We build small robot arms and need a strain wave reduction gear, with its output bearing built in, for the wrist joint.
We buy the motor and make the arm and the driven link ourselves. We need 4,000 units a year.

1. Ratio 100:1.
2. Output torque: 5.3 N m running, 18.6 N m to start and stop, 34 N m for a moment.
3. Input speed 3,500 rpm on average. Life 9,000 hours at 5.3 N m and 2,000 rpm.
4. Our motor gives 0.08 N m continuously. That must drive the running torque.
5. Backlash at the output no more than 30 arcseconds.
6. Output bearing rated for 4.7 kN running, 6.1 kN at rest and 41 N m of tilt.
7. The unit sits in a 55 H7 bore in the arm. Six M3 bolts on a 49 mm circle pass right through it and also hold the motor flange.
8. Length over everything 30 mm at most; mass 400 g at most.
9. The motor flange has a 42.5 H7 recess, 2.5 mm deep. The hollow motor hub has an 11 mm spigot and is held by four M3 screws on a 17 mm circle. Its shaft runs true to the recess within 0.01 mm and can take 60 N of thrust.
10. The driven link has a 31 H7 recess, 1 mm deep, and ten M3 screws on a 25 mm circle.
11. An 11 mm bore stays open through the unit for our cables.
12. The output side faces workshop dust and must keep its grease in. We seal the motor flange and the centre bore.
13. The unit must hold together in handling before it is bolted in.
14. The maker is a precision turning, broaching and grinding shop. It hobs nothing finer than module 0.3 and has no gear shaper, and its grinders make round shapes only.

## Design

**What the joint asks of thin steel**

1. **Load cases.** At a gear radius of 17.5 mm, 34 N m puts 34/0.0175 = 1.94 kN on the teeth. The cup flexes twice per input turn, so 9,000 hours at 2,000 rpm is 2.2 billion bends. The flexing parts must therefore be designed for fatigue. At the input, 5.3 N m needs 0.053 N m before friction, so the motor's 0.08 N m asks for 66% efficiency.

**Two hundred teeth inside the bolt circle**

2. **Teeth.** With a difference of two teeth, 100:1 means 200 on the cup and 202 in the ring. At module 0.3 the cup would measure 60 mm, more than the body. I take module 0.175 and a 35 mm pitch circle. This leaves 3.4 mm of steel between the ring's tooth roots and the 42.5 mm pilot. No hob here is fine enough, so the cup's teeth are cut by a ring broach.

**A cup that fits the length**

3. **Short cup.** A cup as long as its 34 mm bore would break the 30 mm limit by itself. This one is 12 mm long. A hat shape, with its diaphragm turned outward, has only 5.5 mm between the cup wall and the through bolts, less the inner edge of its clamped rim. Turned inward, the diaphragm gets 6 mm and the boss lies inside it.

4. **Wall and diaphragm.** The wall is 0.25 mm, and 0.325 mm under the teeth. Hoop bending at the rim is 210,000 × 3 × 0.21 × 0.1625/17.16² = 73 MPa. The diaphragm tapers from 0.32 to 0.18 mm to spread the bending, estimated at 180 MPa at most. At its waist, 34 N m adds a shear of 34,000/(2π × 14² × 0.18) = 153 MPa. The cup is tempered 42CrMo4, bought in that state so that no heat treatment follows the thin turning. The tooth roots' notch isn't counted here, so the cup's fatigue strength must be worked out before release.

5. **Closing the flanks.** A short cup opens as a cone, lifted about 0.12 mm at the teeth's rear and 0.21 mm at their front. Parallel flanks would meet at one end only. Each ring flank falls back 0.004 mm per millimetre toward the input, so the teeth close along their width. Relieved tips pass each other by an estimated 0.03 mm, and 0.01 mm at 34 N m.

**An oval on the motor's own shaft**

6. **Rigid cam.** A floating coupling would forgive misalignment. But hub, slider and cam would share the 6.8 mm between the bore and the short axis of the oval, and the hub alone needs M3 threads on a 17 mm circle. The motor shaft runs true within 0.01 mm, so the cam bolts straight to it. The cam is C45, 0.175 mm high and low on the radius. The oval is milled, because the grinders make only rounds.

7. **Wave bearing.** 23 balls of 2.778 mm run between thin 100Cr6 rings, which are ground round and sprung oval. The press on the cam adds 0.01/25 × 210,000 = 84 MPa to the inner ring. The outer ring's back is crowned to a 45 mm radius, so the coned cup rocks on it and meets no edge.

**One bearing row for force and tilt**

8. **Crossed rollers.** Two thin angular contact bearings of 30 × 42 × 7 mm, which fit inside the bolts, take 14 mm. One crossed row takes 8 mm between seal and register. The pair would bring the unit to 32 mm, which is too long. The row has 24 rollers of 4 × 3.8 mm on a 35 mm circle, with 2.7 mm of working contact. Static rating to ISO 76: 44 × 0.92 × 24 × 2.74 × 4 × cos 45° = 7.5 kN.

9. **Loading hole.** A housing split at the track would let the host's bolts set the bearing's play. I keep it whole and feed the rollers through a 6 mm radial hole. The plug's V is ground together with the track. At 6.1 kN a roller pushes outward with about 4 × 6,100/24 = 1.0 kN. Two on the plug load its 2 mm pin to 2,000/6.28 = 320 MPa in double shear, which calls for a hardened pin.

**Joints that must not slip**

10. **Cup to output ring.** Nine M3 heads leave 0.3 mm between neighbours on a 17 mm circle, and a tenth would not fit. At 2 N m each screw clamps about 3.3 kN. With friction of 0.15 they hold 9 × 3,330 × 0.15 × 0.0085 = 38 N m. At 0.12 they hold only 31 N m. Three pins then stop the slip, but their play lets the output jump 0.05/9.4 rad, or 0.3°. The joint needs a friction coating or closer pin holes.

11. **Ring to housing.** The six through bolts hold 6 × 3,330 × 0.15 × 0.0245 = 73 N m. Three M2 screws keep the two together until those bolts are in. Ground spigots with 0.005 mm of play centre both gears.

12. **Grease.** A 32 × 42 × 4 mm lip seal closes the output side. O-rings close the housing seam and the loading hole.

**Making, at 4,000 a year**

- Housing: 100Cr6 ring forging, turned, track induction hardened, ground.
- Output ring: 100Cr6 bar, turned, tapped, track hardened, ground.
- Circular spline: tempered 42CrMo4 hollow bar, turned, broached in two slightly opposed helical strokes. Pilot, spigot and faces are ground in one holding on the teeth.
- Flexspline: turned, bores ground, all teeth cut in one broach stroke.
- Loading plug: 100Cr6, turned, milled, hardened, ground in place.
- Cam: C45; oval, bore and threads milled in one holding. Clamp plate: C45, turned and ground flat.
- Wave rings: 100Cr6, turned, hardened, ground.
- Cage and roller spacers: moulded PA6.
- Bought: balls, rollers, screws, pins, seals.

The unit has no cables of its own; the host's pass through the 11 mm bore and, inside the cam, through the motor's hollow spigot.

**Assembly and service**

1. Stand the output ring in the housing. Feed in rollers and spacers, each roller crossed to the last.
2. Fit the plug with its O-ring, clock it by its slot and pin it. Press in the lip seal.
3. Set the cup pins, cup and clamp plate. Tighten nine screws crosswise with threadlocker.
4. Lay in the seam O-ring, lower the circular spline over the cup and fit its three screws.
5. Aside, fill the wave rings with balls, snap in the cage and press in the cam from behind.
6. Grease, then push the wave generator into the cup while turning it.

For service, draw out the wave generator, take off the circular spline and drive the plug's pin out from the rear through a 1.6 mm hole. An M2.5 thread draws the plug.

**Check against the brief**

| Need | Verdict |
|---|---|
| Ratio 100:1 | Met: 200/2 |
| 5.3 and 18.6 N m | To be tested for tooth wear; joints hold at least 31 N m |
| 34 N m for a moment | To be tested once the cup joint is changed: it holds 31 to 38 N m by friction, and tip clearance is small |
| 9,000 hours at 2,000 rpm | To be tested, as is heat at 3,500 rpm; cup fatigue not shown; wave bearing estimated at 12,900 hours, or 7,400 at 3,500 rpm |
| Motor torque 0.08 N m | To be tested: needs 66% efficiency |
| Backlash 30 arcseconds | To be tested |
| 4.7 kN running | Met by ISO 281: 81 × (2 × 2.74 × cos 45°)^(7/9) × 12^(3/4) × 4^(29/27) = 6.6 kN; wear at the plug's seams to be tested |
| 6.1 kN at rest | Met: 7.5 kN |
| 41 N m of tilt | Met when it acts alone: equals 2 × 41/0.035 = 2.3 kN. Together with the full 6.1 kN it would make 8.4 kN, above the 7.5 kN rating; if you expect both, the row needs larger rollers |
| Length 30 mm | Met: 26.2 mm |
| Mass 400 g | Met: about 340 g by calculation |
| Arm, motor and link fits, 11 mm bore | Sizes met: 55, 42.5 and 31 h7 in H7, circles 49, 17 and 25 mm, bore 11 H7; cam centring open |
| Grease and dust | Sealed at the output; leakage and dust entry to be tested |
| Holds together in handling | To be tested: only the cup's grip holds the wave generator |
| 4,000 a year | Not shown: broach life and cycle times to be worked out |

Weak spots:
- The rigid cam depends on the motor's run-out; about 0.016 mm is the estimated limit. Yet h7 in H7 lets the pilot sit 0.025 mm off, so it must be matched to each recess.
- A milled oval is less true than a ground one; its form must be measured.
- The outer wave ring bends to about 290 MPa at every pass of the oval; its fatigue is still to be calculated.
- The motor must take up to 50 N of thrust, within its 60 N.

design.py (build123d, millimetres) builds the pieces and their assembly, and ends with product, the parts list, where each made piece names the folder of its shop programs. Its other words: bodies: what moves as one, the first standing still; joins: how the copies of a body hold; joints: a tree, each at 0 in the pose drawn; flexible: thin and springy; couples: gears, screws, belts and cables; order: each copy with the way it comes from, and how far; show: about six seconds of the product at work; stands: false if it is held, hung or bolted down; mounted: what a wall, door or bench holds; hosted: borne by the machine named in part_of; part_of: the larger machine; carries: the load of its use; yearly: how many are made in a year; spec: the ratings, loads, sizes and flows of such a product.

FILE: design.py
"""Short-cup strain wave gear unit, size 14, 100:1, with a crossed roller output bearing."""
from math import atan, cos, degrees, pi, radians, sin, sqrt, tan

from build123d import *


# Body. Heights along the axis count from the housing's rear face toward the input.
BODY_D = 55  # h7
HOUSING_L = 16.5
FLANGE_T = 6.5
PILOT_D, PILOT_H = 42.5, 2  # h7, centres the motor flange
BOLT_PCD, BOLT_D, BOLTS, BOLT_AT = 49, 3.4, 6, 30  # ISO 273 clearance holes for M3
SCREWS, SCREW_L = 3, 8  # M2 with threadlocker, on the bolt circle; they hold the unit together until the host's bolts are in
SCREW_HOLE_D, SCREW_SINK_D, SCREW_SINK = 2.4, 4.3, 2.1
RIM, EDGE, BREAK = 0.4, 0.3, 0.15  # chamfers: outer rims, lead-ins, broken edges
ROOT_R = 0.5  # inside corners of hardened rings
FIT = 0.005  # off the diameter of the ground spigots that centre the two gears, and of the plug's shank
TIGHT, SLIP = 0.01, 0.01  # on the diameter: the wave bearing is matched to press on the cam (85 MPa), and to slide into the cup
PIN_PLAY = 0.1  # on the pins' holes in the cup: its spigot centres it, its screws drive it, the pins only stop a slip
CLOCK = 11

# Threads: diameter, pitch, tapped depth, drilled depth
M2_HOUSING = (2, 0.4, 4.4, 5.6)
M3_CUP = (3, 0.5, 5.8, 7)
M3_OUTPUT = (3, 0.5, 6, 7.2)
M3_CAM = (3, 0.5)
M25_PLUG = (2.5, 0.45, 2, 2.7)  # takes the rod that sets and draws the plug
DRILL_POINT = 118

# Teeth: straight flanks between an arc at the tip and a full radius at the root, two more in the ring than in the cup.
# Fitted, the cam springs the cup oval by WAVE: at both ends of its long axis the teeth then stand that deep in the ring,
# at the short axis they pass as far clear, and one turn of the cam sets the cup back by two teeth.
# The short cup opens as a cone, 0.12 at the teeth's rear and 0.21 at their front. The ring's gaps widen to match, so the
# flanks close along their whole width, with a preload of up to two microns that the gauge of the balls sets.
# The cup and the wave rings are drawn round, as they are made, and the teeth therefore tip to tip
MODULE, CUP_TEETH, PRESSURE = 0.175, 200, 12
RING_TEETH = CUP_TEETH + 2
RATIO = CUP_TEETH / (RING_TEETH - CUP_TEETH)
TIP_D, TOOTH_DEPTH, TOOTH_W = 35.21, 0.28, 4.5
TIP_W = 0.23  # a tooth of the cup at the tip circle, before its relief
TIP_R, TIP_H = 0.15, 0.09  # radius and height of the tip relief: the tips pass 0.03 clear, and 0.01 at 34 N m
LEAD_TAPER = 0.004  # each flank of the ring falls back by this a millimetre toward the input
WAVE = MODULE  # the cam lifts the cup by this over the balls, at both ends of its long axis

# Circular spline
SPLINE_L = FLANGE_T + PILOT_H
MOUTH_D = 36
RING_TOOTH_W = 5
RELIEF_D = 36.5
SEAT_R = 0.3  # at the feet of pilot and spigot
REGISTER_D, SPIGOT_L, REGISTER_DEPTH = 40, 2.5, 4
ORING_CORD, GLAND_D, GLAND_DEPTH = 1, 42.6, 0.8  # O-ring 40 x 1, squeezed 20%

# Crossed roller bearing
TRACK_PCD, TRACK_Z = 35, 9
ROLLER_D, ROLLER_L, ROLLER_EDGE, ROLLERS = 4, 3.8, 0.2, 24
TRACK_PLAY = 0.01  # taken up to a light preload by the gauge of the rollers
TRACK_HALF = (ROLLER_D + TRACK_PLAY) / sqrt(2)  # half the diagonal of the square channel
TRACK_BORE, TRACK_LAND = 36, 34  # shoulders of housing and output ring
UNDERCUT_W, UNDERCUT = 0.8, 0.1  # grinding relief at the root of each V
SPACER_D, SPACER_T, SPACER_HOLE, SPACER_PLAY = 3.6, 1.6, 1.5, 0.05

# Loading plug. It stops on its head and is pinned without play; its V is ground with the track, and carries the rollers like the rest.
PLUG_D, PLUG_AT, PLUG_END_R = 6, 180, 27.2
PLUG_L = PLUG_END_R - TRACK_BORE / 2
PLUG_HEAD_D, PLUG_HEAD_PLAY, PLUG_SEAT_R = 8, 0.06, 22.9  # the pin crosses only this wide bore, so the O-ring passes it untouched
PLUG_HEAD_L = PLUG_END_R - PLUG_SEAT_R
PLUG_LEAD, PLUG_LEAD_ANGLE = 0.7, 30  # cone that leads the O-ring into the narrow bore
PLUG_LEAD_D = PLUG_D + 2 * PLUG_LEAD * tan(radians(PLUG_LEAD_ANGLE))
PLUG_SLOT_W, PLUG_SLOT = 0.8, 0.5  # in line with the V: the setting rod clocks the plug by it
PLUG_GLAND_D, PLUG_GLAND_W, PLUG_GLAND_R = 4.5, 1.3, 21.5  # O-ring 4.5 x 1, squeezed 25%, inboard of the pin
PLUG_PIN_D, PLUG_PIN_L, PLUG_PIN_PROUD = 2, 16, 2  # m6 in H7; locks the plug and clocks the circular spline
PLUG_PIN_SEAT, PLUG_PIN_HOLE = 14.6, 3  # depths in housing and circular spline, between which the pin is captive
DRIFT_D = 1.6  # the pin is driven out from the rear through this hole
CLOCK_HOLE_D = 2.1  # in the circular spline: its spigot centres it, the pin only clocks it

# Lip seal
SEAL_LAND, SEAL_D, SEAL_W, SEAL_SEAT = 32, 42, 4, 4.5

# Output ring
OUTPUT_D, OUTPUT_PROUD = 31, 1.2  # h7, centres the driven link
LEAD_FROM, LEAD_TO = 1, 2.4  # cone that leads the seal's lip onto its land
OUTPUT_PCD, OUTPUT_HOLES = 25, 10  # M3, for the driven link
BORE_D = 11  # H7, in cam and output ring
LAND_FROM, LAND_TO = 5.5, 12.3
HUB_D, HUB_H = 12.5, 3  # centres the cup

# Flexspline
FRONT_Z = 24.8  # rim of the cup, faces of cam and wave bearing
CUP_BORE = 34
CUP_L = 12
CUP_WALL = 0.25
# The diaphragm tapers from the boss to its waist, so that the wave bends it evenly, to 180 MPa at most
FOOT_T, DIAPHRAGM_T, WAIST_D, WAIST_R = 0.32, 0.18, 28, 10
KNEE_R, HEEL_R, BOSS_R = 0.6, 0.8, 0.6  # inside and outside of the cup's corner, foot of the boss
BOSS_D, BOSS_T = 22, 1.5
TOOTH_RAMP = 0.8
CUP_Z = FRONT_Z - CUP_L
WALL_D, FOOT_Z, DIAPHRAGM_Z = CUP_BORE + 2 * CUP_WALL, BOSS_T - FOOT_T, BOSS_T - DIAPHRAGM_T
CUP_PCD, CUP_SCREWS, CUP_SCREW_AT = 17, 9, 20
CUP_HOLE_D, CUP_SCREW_L = 3.3, 8  # M3, class 12.9, with threadlocker
CUP_PIN_PCD, CUP_PINS, CUP_PIN_D, CUP_PIN_L, CUP_PIN_PROUD = 18.8, 3, 2, 6, 1.4
CUP_PIN_HOLE = 5.1  # depth in the output ring
CLAMP_T, CLAMP_R, CLAMP_BORE = 1.7, 0.5, 12.55
CLAMP_D = BOSS_D + 2 * CLAMP_R  # its flat ends where the boss does

# Wave generator
CAM_D, CAM_T, CAM_AT, CAM_CHAMFER = 25, 4, -30, 0.5
CAM_PCD, CAM_HOLES = 17, 4  # M3, for the motor's hub
CAM_A, CAM_B = (CAM_D + TIGHT) / 2 + WAVE, (CAM_D + TIGHT) / 2 - WAVE
INNER_LAND, OUTER_LAND = 26.8, 31.2
BALL_D, BALLS, BALL_PCD, BALL_AT = 2.778, 23, 29, -14  # 7/64 inch balls to ISO 3290
GROOVE_R, BALL_PLAY = 1.44, 0.005  # 0.02 on the diameter, of which the press on the cam leaves 0.01
CROWN_R = 45  # the outer ring's back falls 0.03 to each edge, so the coning cup rocks on it and meets no edge
BALL_Z = FRONT_Z - CAM_T / 2
CAGE_T, CAGE_FRONT = 1.3, 1.2
CAGE_BACK, POCKET_D = 2.45, 3.08  # the pockets let the balls run fast and slow round the oval
POCKET_MOUTH, LIP_R = 2.55, 0.3  # lips that snap over a ball
SNAP_POCKETS = {0: 0, 6: 90, 11: 180, 17: 270}  # pocket: the way its core draws; those beside it are open, so that its fingers can give
SHOULDER_H, CAM_RECESS_D = 0.8, 23  # on the cam's back: stop for the inner ring, and room for the motor hub's screws

UP = (Align.CENTER, Align.CENTER, Align.MIN)
DOWN = (Align.CENTER, Align.CENTER, Align.MAX)


def polar(r, angle):
    return r * cos(radians(angle)), r * sin(radians(angle))


def section(*points):
    """A half section (radius, height), to be revolved about Z."""
    with BuildSketch(Plane.XZ) as sketch:
        Polygon(*points, align=None)
    return sketch.sketch


def rims(part, *places):
    """The circular edges about Z at the given (diameter, height)."""
    circles = part.edges().filter_by(GeomType.CIRCLE)
    return [e for e in circles for d, z in places if abs(e.radius - d / 2) < 1e-4 and (e.arc_center - Vector(0, 0, z)).length < 1e-4]


def point_length(d):
    return d / 2 / tan(radians(DRILL_POINT / 2))


def blind_hole(d, depth, core=None, core_depth=None):
    """A countersunk blind hole down from z = 0; a tapped one goes on at its core size."""
    core, core_depth = core or d, core_depth or depth
    step = [(d / 2, -depth), (core / 2, -depth)] if core < d else []
    with BuildPart(mode=Mode.PRIVATE) as hole:
        revolve(section((0, 0), (d / 2 + BREAK, 0), (d / 2, -BREAK), *step, (core / 2, -core_depth), (0, -core_depth - point_length(core))), Axis.Z)
    return hole.part


def tapped_hole(d, pitch, depth, drilled):
    return blind_hole(d, depth, d - pitch, drilled)


def tooth_gap(way, half, slope):
    """One gap between teeth, on the X axis; way 1 cuts outward from the tip circle. half: its half width there, before the tip relief."""
    lean = atan(slope)
    root_r = (half - TOOTH_DEPTH * slope) / tan(pi / 4 - lean / 2)

    def point(depth, across):
        r = TIP_D / 2 + way * depth
        return polar(r, degrees(across / r))

    def flank(side):
        """Three points of the tip's arc, which begins in the air, and the foot of the straight."""
        arc = [point(TIP_H - TIP_R * (sin(a) - sin(lean)), side * (half - TIP_H * slope + TIP_R * (cos(lean) - cos(a)))) for a in (radians(65), radians(40), lean)]
        return *arc, point(TOOTH_DEPTH - root_r * (1 - sin(lean)), side * root_r * cos(lean))

    near, far = flank(-1), flank(1)
    with BuildLine(mode=Mode.PRIVATE) as outline:
        ThreePointArc(*near[:3])
        Line(*near[2:])
        ThreePointArc(near[3], point(TOOTH_DEPTH, 0), far[3])
        Line(far[3], far[2])
        ThreePointArc(*far[2::-1])
        Line(far[0], near[0])
    return Face(outline.wire())


def cup_gap():
    slope = tan(radians(PRESSURE)) + pi / CUP_TEETH
    return tooth_gap(-1, (pi * TIP_D / CUP_TEETH - TIP_W) / 2, slope)


def ring_gap(z):
    """A gap of the circular spline at its height z; over the balls it fits a tooth of the cup that is lifted by WAVE."""
    slope = tan(radians(PRESSURE))
    return tooth_gap(1, TIP_W / 2 + WAVE * slope + LEAD_TAPER * (HOUSING_L + z - BALL_Z), slope)


def track_outline(side):
    """The V of the roller track with its relief, as (radius, height from the rollers' plane); side 1 is the outer one."""
    mid, w = TRACK_PCD / 2, UNDERCUT_W / 2
    half = [(mid, TRACK_HALF), (mid + side * (TRACK_HALF - w), w), (mid + side * (TRACK_HALF + UNDERCUT), w)]
    return half + [(r, -z) for r, z in reversed(half)]


def make_circular_spline():
    """The rigid internal gear; z = 0 is the face that lies on the housing."""
    spigot_d, mouth, teeth_from = REGISTER_D - FIT, (MOUTH_D - TIP_D) / 2, SPLINE_L - RING_TOOTH_W
    pin_hole = blind_hole(CLOCK_HOLE_D, PLUG_PIN_HOLE)
    sections = [Pos(0, 0, z) * ring_gap(z) for z in (teeth_from, SPLINE_L)]
    with BuildPart(mode=Mode.PRIVATE) as gap:
        loft(sections, ruled=True)
    with BuildPart() as part:
        Cylinder(BODY_D / 2, FLANGE_T, align=UP)
        Cylinder(PILOT_D / 2, SPLINE_L, align=UP)
        Cylinder(spigot_d / 2, SPIGOT_L, align=DOWN)
        Hole(TIP_D / 2)
        with Locations((0, 0, teeth_from)):
            Cylinder(RELIEF_D / 2, SPLINE_L + SPIGOT_L, align=DOWN, mode=Mode.SUBTRACT)
        chamfer(rims(part, (BODY_D, FLANGE_T), (PILOT_D, SPLINE_L), (spigot_d, -SPIGOT_L)), RIM)
        chamfer(rims(part, (BODY_D, 0), (RELIEF_D, -SPIGOT_L)), BREAK)
        chamfer(rims(part, (TIP_D, SPLINE_L), (TIP_D, teeth_from)), mouth)
        fillet(rims(part, (PILOT_D, FLANGE_T), (spigot_d, 0)), SEAT_R)
        with Locations((0, 0, FLANGE_T)):
            with PolarLocations(BOLT_PCD / 2, BOLTS, BOLT_AT):
                Hole(BOLT_D / 2)
            with PolarLocations(BOLT_PCD / 2, SCREWS):
                CounterBoreHole(SCREW_HOLE_D / 2, SCREW_SINK_D / 2, SCREW_SINK)
        with PolarLocations(BOLT_PCD / 2, 1, PLUG_AT):
            add(pin_hole, rotation=(180, 0, 0), mode=Mode.SUBTRACT)
        with PolarLocations(0, RING_TEETH, CAM_AT):
            add(gap.part, mode=Mode.SUBTRACT)
    return part.part


def make_housing():
    """Outer ring of the crossed roller bearing; z = 0 is its rear face."""
    thread, pin_hole = tapped_hole(*M2_HOUSING), blind_hole(PLUG_PIN_D, PLUG_PIN_SEAT)
    with BuildPart(mode=Mode.PRIVATE) as loading_hole:  # along Z, from the unit's axis outward
        revolve(section((0, 0), (PLUG_D / 2, 0), (PLUG_D / 2, PLUG_SEAT_R - PLUG_LEAD), (PLUG_LEAD_D / 2, PLUG_SEAT_R), (PLUG_HEAD_D / 2, PLUG_SEAT_R),
                        (PLUG_HEAD_D / 2, BODY_D / 2 - RIM), (PLUG_HEAD_D / 2 + 2 * RIM, BODY_D / 2 + RIM), (0, BODY_D / 2 + RIM)), Axis.Z)
    with BuildPart() as part:
        Cylinder(BODY_D / 2, HOUSING_L, align=UP)
        Hole(TRACK_BORE / 2)
        Cylinder(SEAL_D / 2, SEAL_SEAT, align=UP, mode=Mode.SUBTRACT)
        with Locations((0, 0, HOUSING_L)):
            Cylinder(REGISTER_D / 2, REGISTER_DEPTH, align=DOWN, mode=Mode.SUBTRACT)
            Cylinder(GLAND_D / 2, GLAND_DEPTH, align=DOWN, mode=Mode.SUBTRACT)
        revolve(section(*[(r, TRACK_Z + z) for r, z in track_outline(1)]), Axis.Z, mode=Mode.SUBTRACT)
        chamfer(rims(part, (BODY_D, 0), (SEAL_D, 0)), RIM)
        chamfer(rims(part, (TRACK_BORE, SEAL_SEAT), (TRACK_BORE, HOUSING_L - REGISTER_DEPTH), (REGISTER_D, HOUSING_L - GLAND_DEPTH)), EDGE)
        chamfer(rims(part, (BODY_D, HOUSING_L)), BREAK)
        fillet(rims(part, (SEAL_D, SEAL_SEAT), (REGISTER_D, HOUSING_L - REGISTER_DEPTH)), ROOT_R)
        with Locations((0, 0, HOUSING_L)):
            with PolarLocations(BOLT_PCD / 2, BOLTS, BOLT_AT):
                Hole(BOLT_D / 2)
            with PolarLocations(BOLT_PCD / 2, SCREWS):
                add(thread, mode=Mode.SUBTRACT)
            with PolarLocations(BOLT_PCD / 2, 1, PLUG_AT):
                add(pin_hole, mode=Mode.SUBTRACT)
                Hole(DRIFT_D / 2)
        with Locations(Plane((0, 0, TRACK_Z), z_dir=(*polar(1, PLUG_AT), 0))):
            add(loading_hole.part, mode=Mode.SUBTRACT)
    return part.part


def make_loading_plug():
    """Closes and seals the loading hole, and is that part of the track. z = 0 is its outer end; the unit's axis runs along Y."""
    centre, head_d, shank_d = Axis((0, 0, PLUG_END_R), (0, 1, 0)), PLUG_HEAD_D - PLUG_HEAD_PLAY, PLUG_D - FIT
    thread = tapped_hole(*M25_PLUG)
    with BuildPart() as part:
        Cylinder(head_d / 2, PLUG_HEAD_L, align=UP)
        Cylinder(shank_d / 2, PLUG_L, align=UP)
        chamfer(rims(part, (head_d, 0)), EDGE)
        chamfer(rims(part, (head_d, PLUG_HEAD_L), (shank_d, PLUG_L)), BREAK)
        fillet(rims(part, (shank_d, PLUG_HEAD_L)), SEAT_R)
        with BuildSketch(Plane.XY.offset(PLUG_END_R)):
            Polygon(*track_outline(1), align=None)
        revolve(axis=centre, mode=Mode.SUBTRACT)
        with BuildSketch(Plane.XY.offset(PLUG_END_R - PLUG_GLAND_R)):
            Circle(PLUG_D)
            Circle(PLUG_GLAND_D / 2, mode=Mode.SUBTRACT)
        extrude(amount=PLUG_GLAND_W / 2, both=True, mode=Mode.SUBTRACT)
        add(thread, rotation=(180, 0, 0), mode=Mode.SUBTRACT)
        Box(PLUG_HEAD_D, PLUG_SLOT_W, PLUG_SLOT, align=UP, mode=Mode.SUBTRACT)
        with Locations(Plane((0, head_d / 2, PLUG_END_R - BOLT_PCD / 2), z_dir=(0, 1, 0))):
            CounterSinkHole(PLUG_PIN_D / 2, PLUG_PIN_D / 2 + EDGE, counter_sink_angle=90)
    return part.part


def make_output_ring():
    """Inner ring of the crossed roller bearing and output flange; z = 0 is the plane of the housing's rear face."""
    hub_d = HUB_D - FIT
    output_thread, cup_thread, pin_hole = tapped_hole(*M3_OUTPUT), tapped_hole(*M3_CUP), blind_hole(CUP_PIN_D, CUP_PIN_HOLE)
    with BuildPart() as part:
        revolve(section((BORE_D / 2, -OUTPUT_PROUD), (OUTPUT_D / 2, -OUTPUT_PROUD), (OUTPUT_D / 2, LEAD_FROM),
                        (SEAL_LAND / 2, LEAD_TO), (SEAL_LAND / 2, LAND_FROM), (TRACK_LAND / 2, LAND_FROM),
                        (TRACK_LAND / 2, LAND_TO), (BOSS_D / 2, LAND_TO), (BOSS_D / 2, CUP_Z), (hub_d / 2, CUP_Z),
                        (hub_d / 2, CUP_Z + HUB_H), (BORE_D / 2, CUP_Z + HUB_H)), Axis.Z)
        revolve(section(*[(r, TRACK_Z + z) for r, z in track_outline(-1)]), Axis.Z, mode=Mode.SUBTRACT)
        chamfer(rims(part, (BORE_D, -OUTPUT_PROUD)), RIM)
        chamfer(rims(part, (OUTPUT_D, -OUTPUT_PROUD), (TRACK_LAND, LAND_FROM), (TRACK_LAND, LAND_TO), (BORE_D, CUP_Z + HUB_H)), EDGE)
        chamfer(rims(part, (hub_d, CUP_Z + HUB_H)), BREAK)
        fillet(rims(part, (BOSS_D, CUP_Z)), EDGE)
        fillet(rims(part, (SEAL_LAND, LAND_FROM), (hub_d, CUP_Z)), ROOT_R)
        with Locations((0, 0, -OUTPUT_PROUD)), PolarLocations(OUTPUT_PCD / 2, OUTPUT_HOLES):
            add(output_thread, rotation=(180, 0, 0), mode=Mode.SUBTRACT)
        with Locations((0, 0, CUP_Z)):
            with PolarLocations(CUP_PCD / 2, CUP_SCREWS, CUP_SCREW_AT):
                add(cup_thread, mode=Mode.SUBTRACT)
            with PolarLocations(CUP_PIN_PCD / 2, CUP_PINS):
                add(pin_hole, mode=Mode.SUBTRACT)
    return part.part


def make_flexspline():
    """The thin toothed cup, round as it is made; z = 0 is the back of its boss."""
    gap = cup_gap()
    with BuildPart() as part:
        with BuildSketch(Plane.XZ) as wall:
            foot, waist, heel, knee = (BOSS_D / 2, FOOT_Z), (WAIST_D / 2, DIAPHRAGM_Z), (WALL_D / 2, DIAPHRAGM_Z), (CUP_BORE / 2, BOSS_T)
            Polygon((HUB_D / 2, 0), (BOSS_D / 2, 0), foot, waist, heel, (WALL_D / 2, CUP_L - TOOTH_W - TOOTH_RAMP), (TIP_D / 2, CUP_L - TOOTH_W),
                    (TIP_D / 2, CUP_L), (CUP_BORE / 2, CUP_L), knee, (HUB_D / 2, BOSS_T), align=None)
            for corner, radius in ((foot, BOSS_R), (waist, WAIST_R), (heel, HEEL_R), (knee, KNEE_R)):
                fillet(wall.vertices().sort_by_distance(corner)[0], radius)
        revolve(axis=Axis.Z)
        chamfer(rims(part, (HUB_D, 0)), ROOT_R)
        chamfer(rims(part, (TIP_D, CUP_L)), EDGE)
        with PolarLocations(CUP_PCD / 2, CUP_SCREWS, CUP_SCREW_AT):
            Hole(CUP_HOLE_D / 2)
        with PolarLocations(CUP_PIN_PCD / 2, CUP_PINS):
            Hole((CUP_PIN_D + PIN_PLAY) / 2)
        with BuildSketch(Plane.XY.offset(CUP_L)):
            with PolarLocations(0, CUP_TEETH, CAM_AT + 180 / CUP_TEETH):
                add(gap)
        extrude(amount=-TOOTH_W - TOOTH_RAMP, mode=Mode.SUBTRACT)
    return part.part


def make_clamp_plate():
    """Spreads the screws' load over the cup's boss and keeps the pins in."""
    with BuildPart() as part:
        Cylinder(CLAMP_D / 2, CLAMP_T, align=UP)
        Hole(CLAMP_BORE / 2)
        chamfer(rims(part, (CLAMP_BORE, 0)), EDGE)
        fillet(rims(part, (CLAMP_D, 0)), CLAMP_R)  # rounded beside the diaphragm
        with Locations((0, 0, CLAMP_T)), PolarLocations(CUP_PCD / 2, CUP_SCREWS, CUP_SCREW_AT):
            CounterSinkHole(CUP_HOLE_D / 2, CUP_HOLE_D / 2 + BREAK, counter_sink_angle=90)  # clears the radius under the heads
    return part.part


def make_cam():
    """The oval plug of the wave generator, its long axis along X; z = 0 is the shoulder behind the oval."""
    with BuildPart() as part:
        with BuildSketch():
            Ellipse(CAM_A, CAM_B)
        extrude(amount=CAM_T)
        chamfer(part.edges().filter_by(GeomType.ELLIPSE).sort_by(Axis.Z)[-1], BREAK)
        Cylinder(INNER_LAND / 2, SHOULDER_H, align=DOWN)
        Cylinder(CAM_RECESS_D / 2, SHOULDER_H, align=DOWN, mode=Mode.SUBTRACT)
        Hole(BORE_D / 2)
        chamfer(rims(part, (BORE_D, 0), (BORE_D, CAM_T)), CAM_CHAMFER)
        with PolarLocations(CAM_PCD / 2, CAM_HOLES):
            Hole(M3_CAM[0] / 2)
    return part.part


def groove_centre(side):
    """Radius of the centre of a ball groove's arc; side 1 is the outer ring."""
    return BALL_PCD / 2 + side * (BALL_D / 2 + BALL_PLAY - GROOVE_R)


def make_inner_wave_ring():
    """Round as it is ground; z = 0 is the balls' plane."""
    with BuildPart() as part:
        Cylinder(INNER_LAND / 2, CAM_T)
        Hole(CAM_D / 2)
        chamfer(rims(part, (CAM_D, -CAM_T / 2), (CAM_D, CAM_T / 2)), EDGE)
        Torus(groove_centre(-1), GROOVE_R, mode=Mode.SUBTRACT)
    return part.part


def crown(z):
    """The point (radius, height) of the outer wave ring's back at that height from the balls' plane."""
    return (CUP_BORE - SLIP) / 2 - CROWN_R + sqrt(CROWN_R ** 2 - z ** 2), z


def make_outer_wave_ring():
    """Round as it is ground; z = 0 is the balls' plane."""
    half = CAM_T / 2
    front, rear = crown(half - EDGE), crown(EDGE - half)
    with BuildPart() as part:
        with BuildSketch(Plane.XZ):
            with BuildLine():
                ThreePointArc(rear, crown(0), front)
                Polyline(front, (front[0] - EDGE, half), (OUTER_LAND / 2, half), (OUTER_LAND / 2, -half), (rear[0] - EDGE, -half), rear)
            make_face()
        revolve(axis=Axis.Z)
        Torus(groove_centre(1), GROOVE_R, mode=Mode.SUBTRACT)
    return part.part


def cage_pocket(snaps):
    """The outline of a ball's pocket, on the plane YZ; one that snaps narrows between two round lips."""
    r, lip_y = POCKET_D / 2, POCKET_MOUTH / 2 + LIP_R
    lip_z = sqrt((r + LIP_R) ** 2 - lip_y ** 2)
    foot = (lip_y * r / (r + LIP_R), lip_z * r / (r + LIP_R)) if snaps else (r, 0)
    top = (lip_y - sqrt(LIP_R ** 2 - (CAGE_FRONT - lip_z) ** 2), CAGE_FRONT) if snaps else foot
    with BuildSketch(Plane.YZ) as sketch:
        with BuildLine():
            ThreePointArc((0, -r), polar(r, -45), foot)
            if snaps:
                ThreePointArc(foot, (POCKET_MOUTH / 2, lip_z), top)
            Polyline(top, (top[0], r), (0, r))
            mirror(about=Plane.YZ)
        make_face()
    return sketch.sketch


def pocket_place(k):
    angle = 360 * k / BALLS
    return Pos(*polar(BALL_PCD / 2, angle)) * Rot(0, 0, SNAP_POCKETS.get(k, angle))


def make_ball_cage():
    """One-sided snap cage, its fingers toward the input; z = 0 is the balls' plane."""
    pockets = {snaps: extrude(cage_pocket(snaps), CAGE_T, both=True) for snaps in (False, True)}
    with BuildPart() as part:
        with BuildSketch(Plane.XY.offset(-CAGE_BACK)):
            Circle((BALL_PCD + CAGE_T) / 2)
            Circle((BALL_PCD - CAGE_T) / 2, mode=Mode.SUBTRACT)
        extrude(amount=CAGE_BACK + CAGE_FRONT)
        for k in range(BALLS):
            with Locations(pocket_place(k)):
                add(pockets[k in SNAP_POCKETS], mode=Mode.SUBTRACT)
    return part.part


def make_roller_spacer():
    """A disc with a saddle on each side, square to each other, and a grease hole; its axis lies along the track."""
    half_pitch = 180 / ROLLERS
    reach, lean = TRACK_PCD / 2 * sin(radians(half_pitch)), half_pitch / sqrt(2)
    with BuildPart() as part:
        Cylinder(SPACER_D / 2, SPACER_T)
        for way in (1, -1):  # the rollers lean toward each other along the curved track
            with Locations((0, 0, reach)):
                Cylinder(ROLLER_D / 2 + SPACER_PLAY, 2 * ROLLER_D, rotation=(0, 90 + way * lean, 0), mode=Mode.SUBTRACT)
            with Locations((0, 0, -reach)):
                Cylinder(ROLLER_D / 2 + SPACER_PLAY, 2 * ROLLER_D, rotation=(90 + way * lean, 0, 0), mode=Mode.SUBTRACT)
        Hole(SPACER_HOLE / 2)
    return part.part


def make_roller():
    with BuildPart() as part:
        Cylinder(ROLLER_D / 2, ROLLER_L)
        chamfer(part.edges().filter_by(GeomType.CIRCLE), ROLLER_EDGE)
    return part.part


def make_ball():
    with BuildPart() as part:
        Sphere(BALL_D / 2)
    return part.part


def make_cap_screw(d, length, head_d, key):
    """ISO 4762."""
    with BuildPart() as part:
        Cylinder(head_d / 2, d, align=UP)
        Cylinder(d / 2, length, align=DOWN)
        chamfer(rims(part, (head_d, d), (d, -length)), d / 10)
        with BuildSketch(Plane.XY.offset(d)):
            RegularPolygon(key / 2, 6, major_radius=False)
        extrude(amount=-0.55 * d, mode=Mode.SUBTRACT)
    return part.part


def make_pin(d, length):
    """ISO 2338 and ISO 8734."""
    with BuildPart() as part:
        Cylinder(d / 2, length, align=UP)
        chamfer(part.edges().filter_by(GeomType.CIRCLE), d / 10)
    return part.part


def make_o_ring(bore):
    with BuildPart() as part:
        Torus((bore + ORING_CORD) / 2, ORING_CORD / 2)
    return part.part


def make_lip_seal():
    """Radial shaft seal, its lip toward the grease; z = 0 is its closed back."""
    shaft, bore, case, grip = SEAL_LAND / 2, SEAL_D / 2, 1, 0.1
    with BuildPart() as part:
        revolve(section((shaft + EDGE, 0), (bore, 0), (bore, SEAL_W - RIM), (bore - RIM, SEAL_W), (bore - case, SEAL_W), (bore - case, case),
                        (shaft + 1.4 * case, case), (shaft + 1.2 * case, SEAL_W - RIM), (shaft + RIM, SEAL_W - RIM),
                        (shaft - grip, SEAL_W - case), (shaft + 0.6 * case, case)), Axis.Z)
    return part.part


# The unit lies with its axis along Y and its input toward -Y.
UNIT = Pos(0, 0, BODY_D / 2) * Rot(90, 0, 0) * Rot(0, 0, CLOCK)
ROLLER_STEP = 360 / ROLLERS


def at(z, r=0, angle=0):
    return UNIT * Rot(0, 0, angle) * Pos(r, 0, z)


def roller_angle(k):
    return PLUG_AT + ROLLER_STEP * k


def roller_place(k):
    return at(TRACK_Z, TRACK_PCD / 2, roller_angle(k)) * Rot(0, 45 * (-1) ** k, 0)


def ball_place(k):
    return at(BALL_Z, BALL_PCD / 2, BALL_AT + 360 * k / BALLS)


if __name__ == "__main__":
    roller, spacer, ball = make_roller(), make_roller_spacer(), make_ball()
    cup_screw, spline_screw = make_cap_screw(3, CUP_SCREW_L, 5.5, 2.5), make_cap_screw(2, SCREW_L, 3.8, 1.5)
    cup_pin = make_pin(CUP_PIN_D, CUP_PIN_L)
    spacer_r = TRACK_PCD / 2 * cos(radians(ROLLER_STEP / 2))
    assembly = Compound(children=[
        at(0) * make_housing(),  # Housing-1
        at(HOUSING_L) * make_circular_spline(),  # Circular spline-1
        *[at(HOUSING_L + FLANGE_T - SCREW_SINK, BOLT_PCD / 2, 360 * k / SCREWS) * spline_screw for k in range(SCREWS)],  # Spline screw
        at(HOUSING_L - GLAND_DEPTH / 2) * make_o_ring(REGISTER_D),  # O-ring-1
        at(SEAL_SEAT - SEAL_W) * make_lip_seal(),  # Lip seal-1
        at(TRACK_Z, PLUG_END_R, PLUG_AT) * Rot(0, -90, 0) * Rot(0, 0, 90) * make_loading_plug(),  # Loading plug-1
        at(TRACK_Z, PLUG_GLAND_R, PLUG_AT) * Rot(0, 90, 0) * make_o_ring(PLUG_GLAND_D),  # Plug O-ring-1
        at(HOUSING_L + PLUG_PIN_PROUD - PLUG_PIN_L, BOLT_PCD / 2, PLUG_AT) * make_pin(PLUG_PIN_D, PLUG_PIN_L),  # Plug pin-1
        *[roller_place(k) * roller for k in range(ROLLERS)],  # Roller
        *[at(TRACK_Z, spacer_r, roller_angle(k + 0.5)) * Rot(-90, 0, 0) * Rot(0, 0, 45 * (-1) ** k) * spacer for k in range(ROLLERS)],  # Roller spacer
        at(0) * make_output_ring(),  # Output ring-1
        at(CUP_Z) * make_flexspline(),  # Flexspline-1
        at(CUP_Z + BOSS_T) * make_clamp_plate(),  # Clamp plate-1
        *[at(CUP_Z + CUP_PIN_PROUD - CUP_PIN_L, CUP_PIN_PCD / 2, 360 * k / CUP_PINS) * cup_pin for k in range(CUP_PINS)],  # Cup pin
        *[at(CUP_Z + BOSS_T + CLAMP_T, CUP_PCD / 2, CUP_SCREW_AT + 360 * k / CUP_SCREWS) * cup_screw for k in range(CUP_SCREWS)],  # Cup screw
        at(FRONT_Z - CAM_T, 0, CAM_AT) * make_cam(),  # Cam-1
        at(BALL_Z) * make_inner_wave_ring(),  # Inner wave ring-1
        at(BALL_Z) * make_outer_wave_ring(),  # Outer wave ring-1
        at(BALL_Z, 0, BALL_AT) * make_ball_cage(),  # Ball cage-1
        *[ball_place(k) * ball for k in range(BALLS)],  # Ball
    ])

FRONT, REAR = [0, -1, 0], [0, 1, 0]


def copies(name, count):
    return [f"{name}-{k + 1}" for k in range(count)]


def outward(angle, length=1):
    x, z = polar(length, CLOCK + angle)
    return [x, 0, z]


def hinge(name, on, moves, place):
    """An endless hinge about the Z axis of that place."""
    return {"name": name, "type": "hinge", "on": on, "moves": moves, "at": list(place.position), "axis": list(place.z_axis.direction)}


def rolling(follows, drive, ratio, *between):
    return {"follows": follows, "drive": drive, "ratio": ratio, "between": between, "friction": True, "planet": True}


def turned_in(steps, count):
    """The turn that brings a piece back to the place where it was fed in, the short way round."""
    angle = 360 * ((0 if steps <= count / 2 else 1) - steps / count)
    return {"turn": {"at": list(UNIT.position), "axis": FRONT, "angle": angle}} if steps else {}


def far_side_first(count):
    return sorted(range(count), key=lambda k: abs(k - count / 2))


def roller_step(n):
    """Rollers (even n) and spacers go in through the loading hole; the row's slack is gathered there for the last roller."""
    step = {"put": [f"Roller{' spacer' * (n % 2)}-{n // 2 + 1}"], "from": outward(PLUG_AT), "travel": 15}
    if n == 0:
        step["aside"] = {"Roller spacer-1": outward(PLUG_AT + 90, 0.6), f"Roller spacer-{ROLLERS}": outward(PLUG_AT - 90, 0.6)}
    return step | turned_in(n, 2 * ROLLERS)


def ball_step(k):
    """The thin inner ring is pushed and sprung away from the filling place; each ball drops in there and is rolled round."""
    lift = BALL_D / 2 - (OUTER_LAND - INNER_LAND) / 4 + 4 * BALL_PLAY  # takes a ball over a groove's shoulder
    return {"put": [f"Ball-{k + 1}"], "path": [outward(BALL_AT, -lift), [0, -6, 0]], "aside": {"Inner wave ring-1": outward(BALL_AT, -2 * lift)}} | turned_in(k, BALLS)


# Turns for one turn of the input; the balls roll between the cam's ring and the cup's ring.
OUTPUT_RATE = -1 / RATIO
CAGE_RATE = (1 - BALL_D / BALL_PCD) / 2 + OUTPUT_RATE * (1 + BALL_D / BALL_PCD) / 2
BALL_RATE = (CAGE_RATE - 1) * (BALL_PCD - BALL_D) / BALL_D
# Turns for one turn of the output; the rollers touch their tracks at 45 degrees.
ROW_RATE = (1 - ROLLER_D / sqrt(2) / TRACK_PCD) / 2
ROLLER_RATE = (ROW_RATE - 1) * (TRACK_PCD - ROLLER_D / sqrt(2)) / ROLLER_D

product = {
    "name": "Short-cup strain wave gear unit, size 14, 100:1",
    "yearly": 4000,
    "part_of": "robot joint",
    "stands": False,
    "mounted": ["Housing-1"],
    "pieces": {
        "Housing": {"folder": "housing", "material": "bearing steel 100Cr6", "finish": "steel"},
        "Circular spline": {"folder": "circular_spline", "material": "alloy steel 42CrMo4", "finish": "steel"},
        "Output ring": {"folder": "output_ring", "material": "bearing steel 100Cr6", "finish": "steel"},
        "Loading plug": {"folder": "loading_plug", "material": "bearing steel 100Cr6", "finish": "steel"},
        "Flexspline": {"folder": "flexspline", "material": "alloy steel 42CrMo4", "finish": "steel", "flexible": True},
        "Clamp plate": {"folder": "clamp_plate", "material": "steel C45", "finish": "steel"},
        "Cam": {"folder": "cam", "material": "steel C45", "finish": "steel"},
        "Inner wave ring": {"folder": "inner_wave_ring", "material": "bearing steel 100Cr6", "finish": "steel", "flexible": True},
        "Outer wave ring": {"folder": "outer_wave_ring", "material": "bearing steel 100Cr6", "finish": "steel"},
        "Ball cage": {"folder": "ball_cage", "material": "PA6", "finish": "dark grey plastic", "flexible": True},
        "Roller spacer": {"folder": "roller_spacer", "material": "PA6", "finish": "white plastic"},
        "Ball": {"bought": f"BALL {BALL_D}", "finish": "chrome"},
        "Roller": {"bought": f"cylindrical roller {ROLLER_D} x {ROLLER_L} for crossed rows, sorted in gauges", "material": "bearing steel 100Cr6", "finish": "steel", "grams": 0.37},
        "Spline screw": {"bought": f"ISO4762 M2x{SCREW_L}", "finish": "steel"},
        "Cup screw": {"bought": f"ISO4762 M3x{CUP_SCREW_L}", "finish": "steel"},
        "Plug pin": {"bought": f"hardened dowel pin ISO 8734 {PLUG_PIN_D} m6 x {PLUG_PIN_L}", "material": "bearing steel 100Cr6", "finish": "steel", "grams": 0.39},
        "Cup pin": {"bought": f"ISO2338 {CUP_PIN_D}x{CUP_PIN_L}"},
        "O-ring": {"bought": f"ORING {REGISTER_D}x{ORING_CORD}", "material": "rubber NBR"},
        "Plug O-ring": {"bought": f"ORING {PLUG_GLAND_D}x{ORING_CORD}", "material": "rubber NBR"},
        "Lip seal": {"bought": f"radial shaft seal {SEAL_LAND} x {SEAL_D} x {SEAL_W} NBR", "material": "rubber NBR", "finish": "black rubber", "grams": 3},
    },
    "bodies": {
        "housing": ["Housing-1"],
        "wave generator": ["Cam-1", "Inner wave ring-1"],
        "output": ["Output ring-1", "Flexspline-1", "Clamp plate-1", "Outer wave ring-1", *copies("Cup screw", CUP_SCREWS), *copies("Cup pin", CUP_PINS)],
        "cage": ["Ball cage-1"],
        **{f"ball {k + 1}": [f"Ball-{k + 1}"] for k in range(BALLS)},
        "roller set": copies("Roller spacer", ROLLERS),
        **{f"roller {k + 1}": [f"Roller-{k + 1}"] for k in range(ROLLERS)},
    },
    "joins": [
        ["Lip seal-1", "Housing-1", "press"],
        ["Cam-1", "Inner wave ring-1", "press"],
    ],
    "joints": [
        # The shaft is the host motor's: it sets the cam's depth and takes its thrust, 50 N at most.
        hinge("input", "housing", "wave generator", at(BALL_Z)) | {"hosted": True},
        hinge("output", "housing", "output", at(TRACK_Z)),
        hinge("cage", "housing", "cage", at(BALL_Z)),
        hinge("rollers", "housing", "roller set", at(TRACK_Z)),
        *[hinge(f"ball {k + 1}", "cage", f"ball {k + 1}", ball_place(k)) for k in range(BALLS)],
        *[hinge(f"roller {k + 1}", "roller set", f"roller {k + 1}", roller_place(k)) for k in range(ROLLERS)],
    ],
    "couples": [
        {"follows": "output", "drive": "input", "ratio": OUTPUT_RATE, "between": ["Flexspline-1", "Cam-1"]},
        rolling("cage", "input", CAGE_RATE, "Ball-1", "Outer wave ring-1"),
        *[rolling(f"ball {k + 1}", "input", BALL_RATE, f"Ball-{k + 1}", "Inner wave ring-1") for k in range(BALLS)],
        rolling("rollers", "output", ROW_RATE, "Roller-2", "Housing-1"),
        *[rolling(f"roller {k + 1}", "output", ROLLER_RATE, f"Roller-{k + 1}", "Output ring-1") for k in range(ROLLERS)],
    ],
    "order": [
        {"put": ["Housing-1"]},
        {"put": ["Output ring-1"], "from": FRONT, "travel": 20},
        *[roller_step(n) for n in far_side_first(2 * ROLLERS)],
        {"group": "plug", "steps": [{"put": ["Loading plug-1"]}, {"put": ["Plug O-ring-1"], "from": outward(PLUG_AT), "travel": 8}]},
        {"put": ["@plug"], "from": outward(PLUG_AT), "travel": 12},
        {"put": ["Plug pin-1"], "from": FRONT, "travel": 18},
        {"put": ["Lip seal-1"], "from": REAR, "travel": 8},
        {"put": copies("Cup pin", CUP_PINS), "from": FRONT, "travel": 10},
        {"put": ["Flexspline-1"], "from": FRONT, "travel": 10},
        {"put": ["Clamp plate-1"], "from": FRONT, "travel": 14},
        {"put": copies("Cup screw", CUP_SCREWS), "from": FRONT, "travel": 20},
        {"put": ["O-ring-1"], "from": FRONT, "travel": 12},
        {"put": ["Circular spline-1"], "from": FRONT, "travel": 14},
        {"put": copies("Spline screw", SCREWS), "from": FRONT, "travel": 14},
        {"group": "wave generator", "steps": [
            {"put": ["Outer wave ring-1"]},
            {"put": ["Inner wave ring-1"], "from": FRONT, "travel": 6},
            *[ball_step(k) for k in far_side_first(BALLS)],
            {"put": ["Ball cage-1"], "from": REAR, "travel": 6},
            {"put": ["Cam-1"], "from": REAR, "travel": 6},
        ]},
        {"put": ["@wave generator"], "from": FRONT, "travel": 8},
    ],
    "show": [
        {"move": {"input": 360}, "seconds": 2},
        {"move": {"input": 9000}, "seconds": 2.5, "steady": True},
        {"move": {"input": 0}, "seconds": 2},
    ],
    # Ratings at 100:1: 5.3 N m running, 18.6 N m to start and stop, 34 N m for a moment, 3,500 rpm at the input.
    # Output bearing: 4.7 kN running, 6.1 kN at rest, 41 N m of tilt.
    # The motor, its brake, encoders and cables belong to the host, which also seals the pilot and the centre bore.
    # Teeth, balls and rollers run in 4 ml of grease, which isn't drawn
    "carries": [{"on": ["Output ring-1"], "newtons": 6100}],
    "spec": {
        "size": [BODY_D, HOUSING_L + SPLINE_L + OUTPUT_PROUD, BODY_D],
        "grams": 350,
        "mates": [["Housing-1", f"PCD {BOLT_PCD}"], ["Output ring-1", f"PCD {OUTPUT_PCD}"], ["Cam-1", f"PCD {CAM_PCD}"]],
        "loads": [{"joint": "output", "newton_metres": 34}],
        "work": [{"drive": "input", "by": "motor", "out": "output", "travel": 360 / RATIO, "newtons": 5300, "rated": 80}],
    },
}
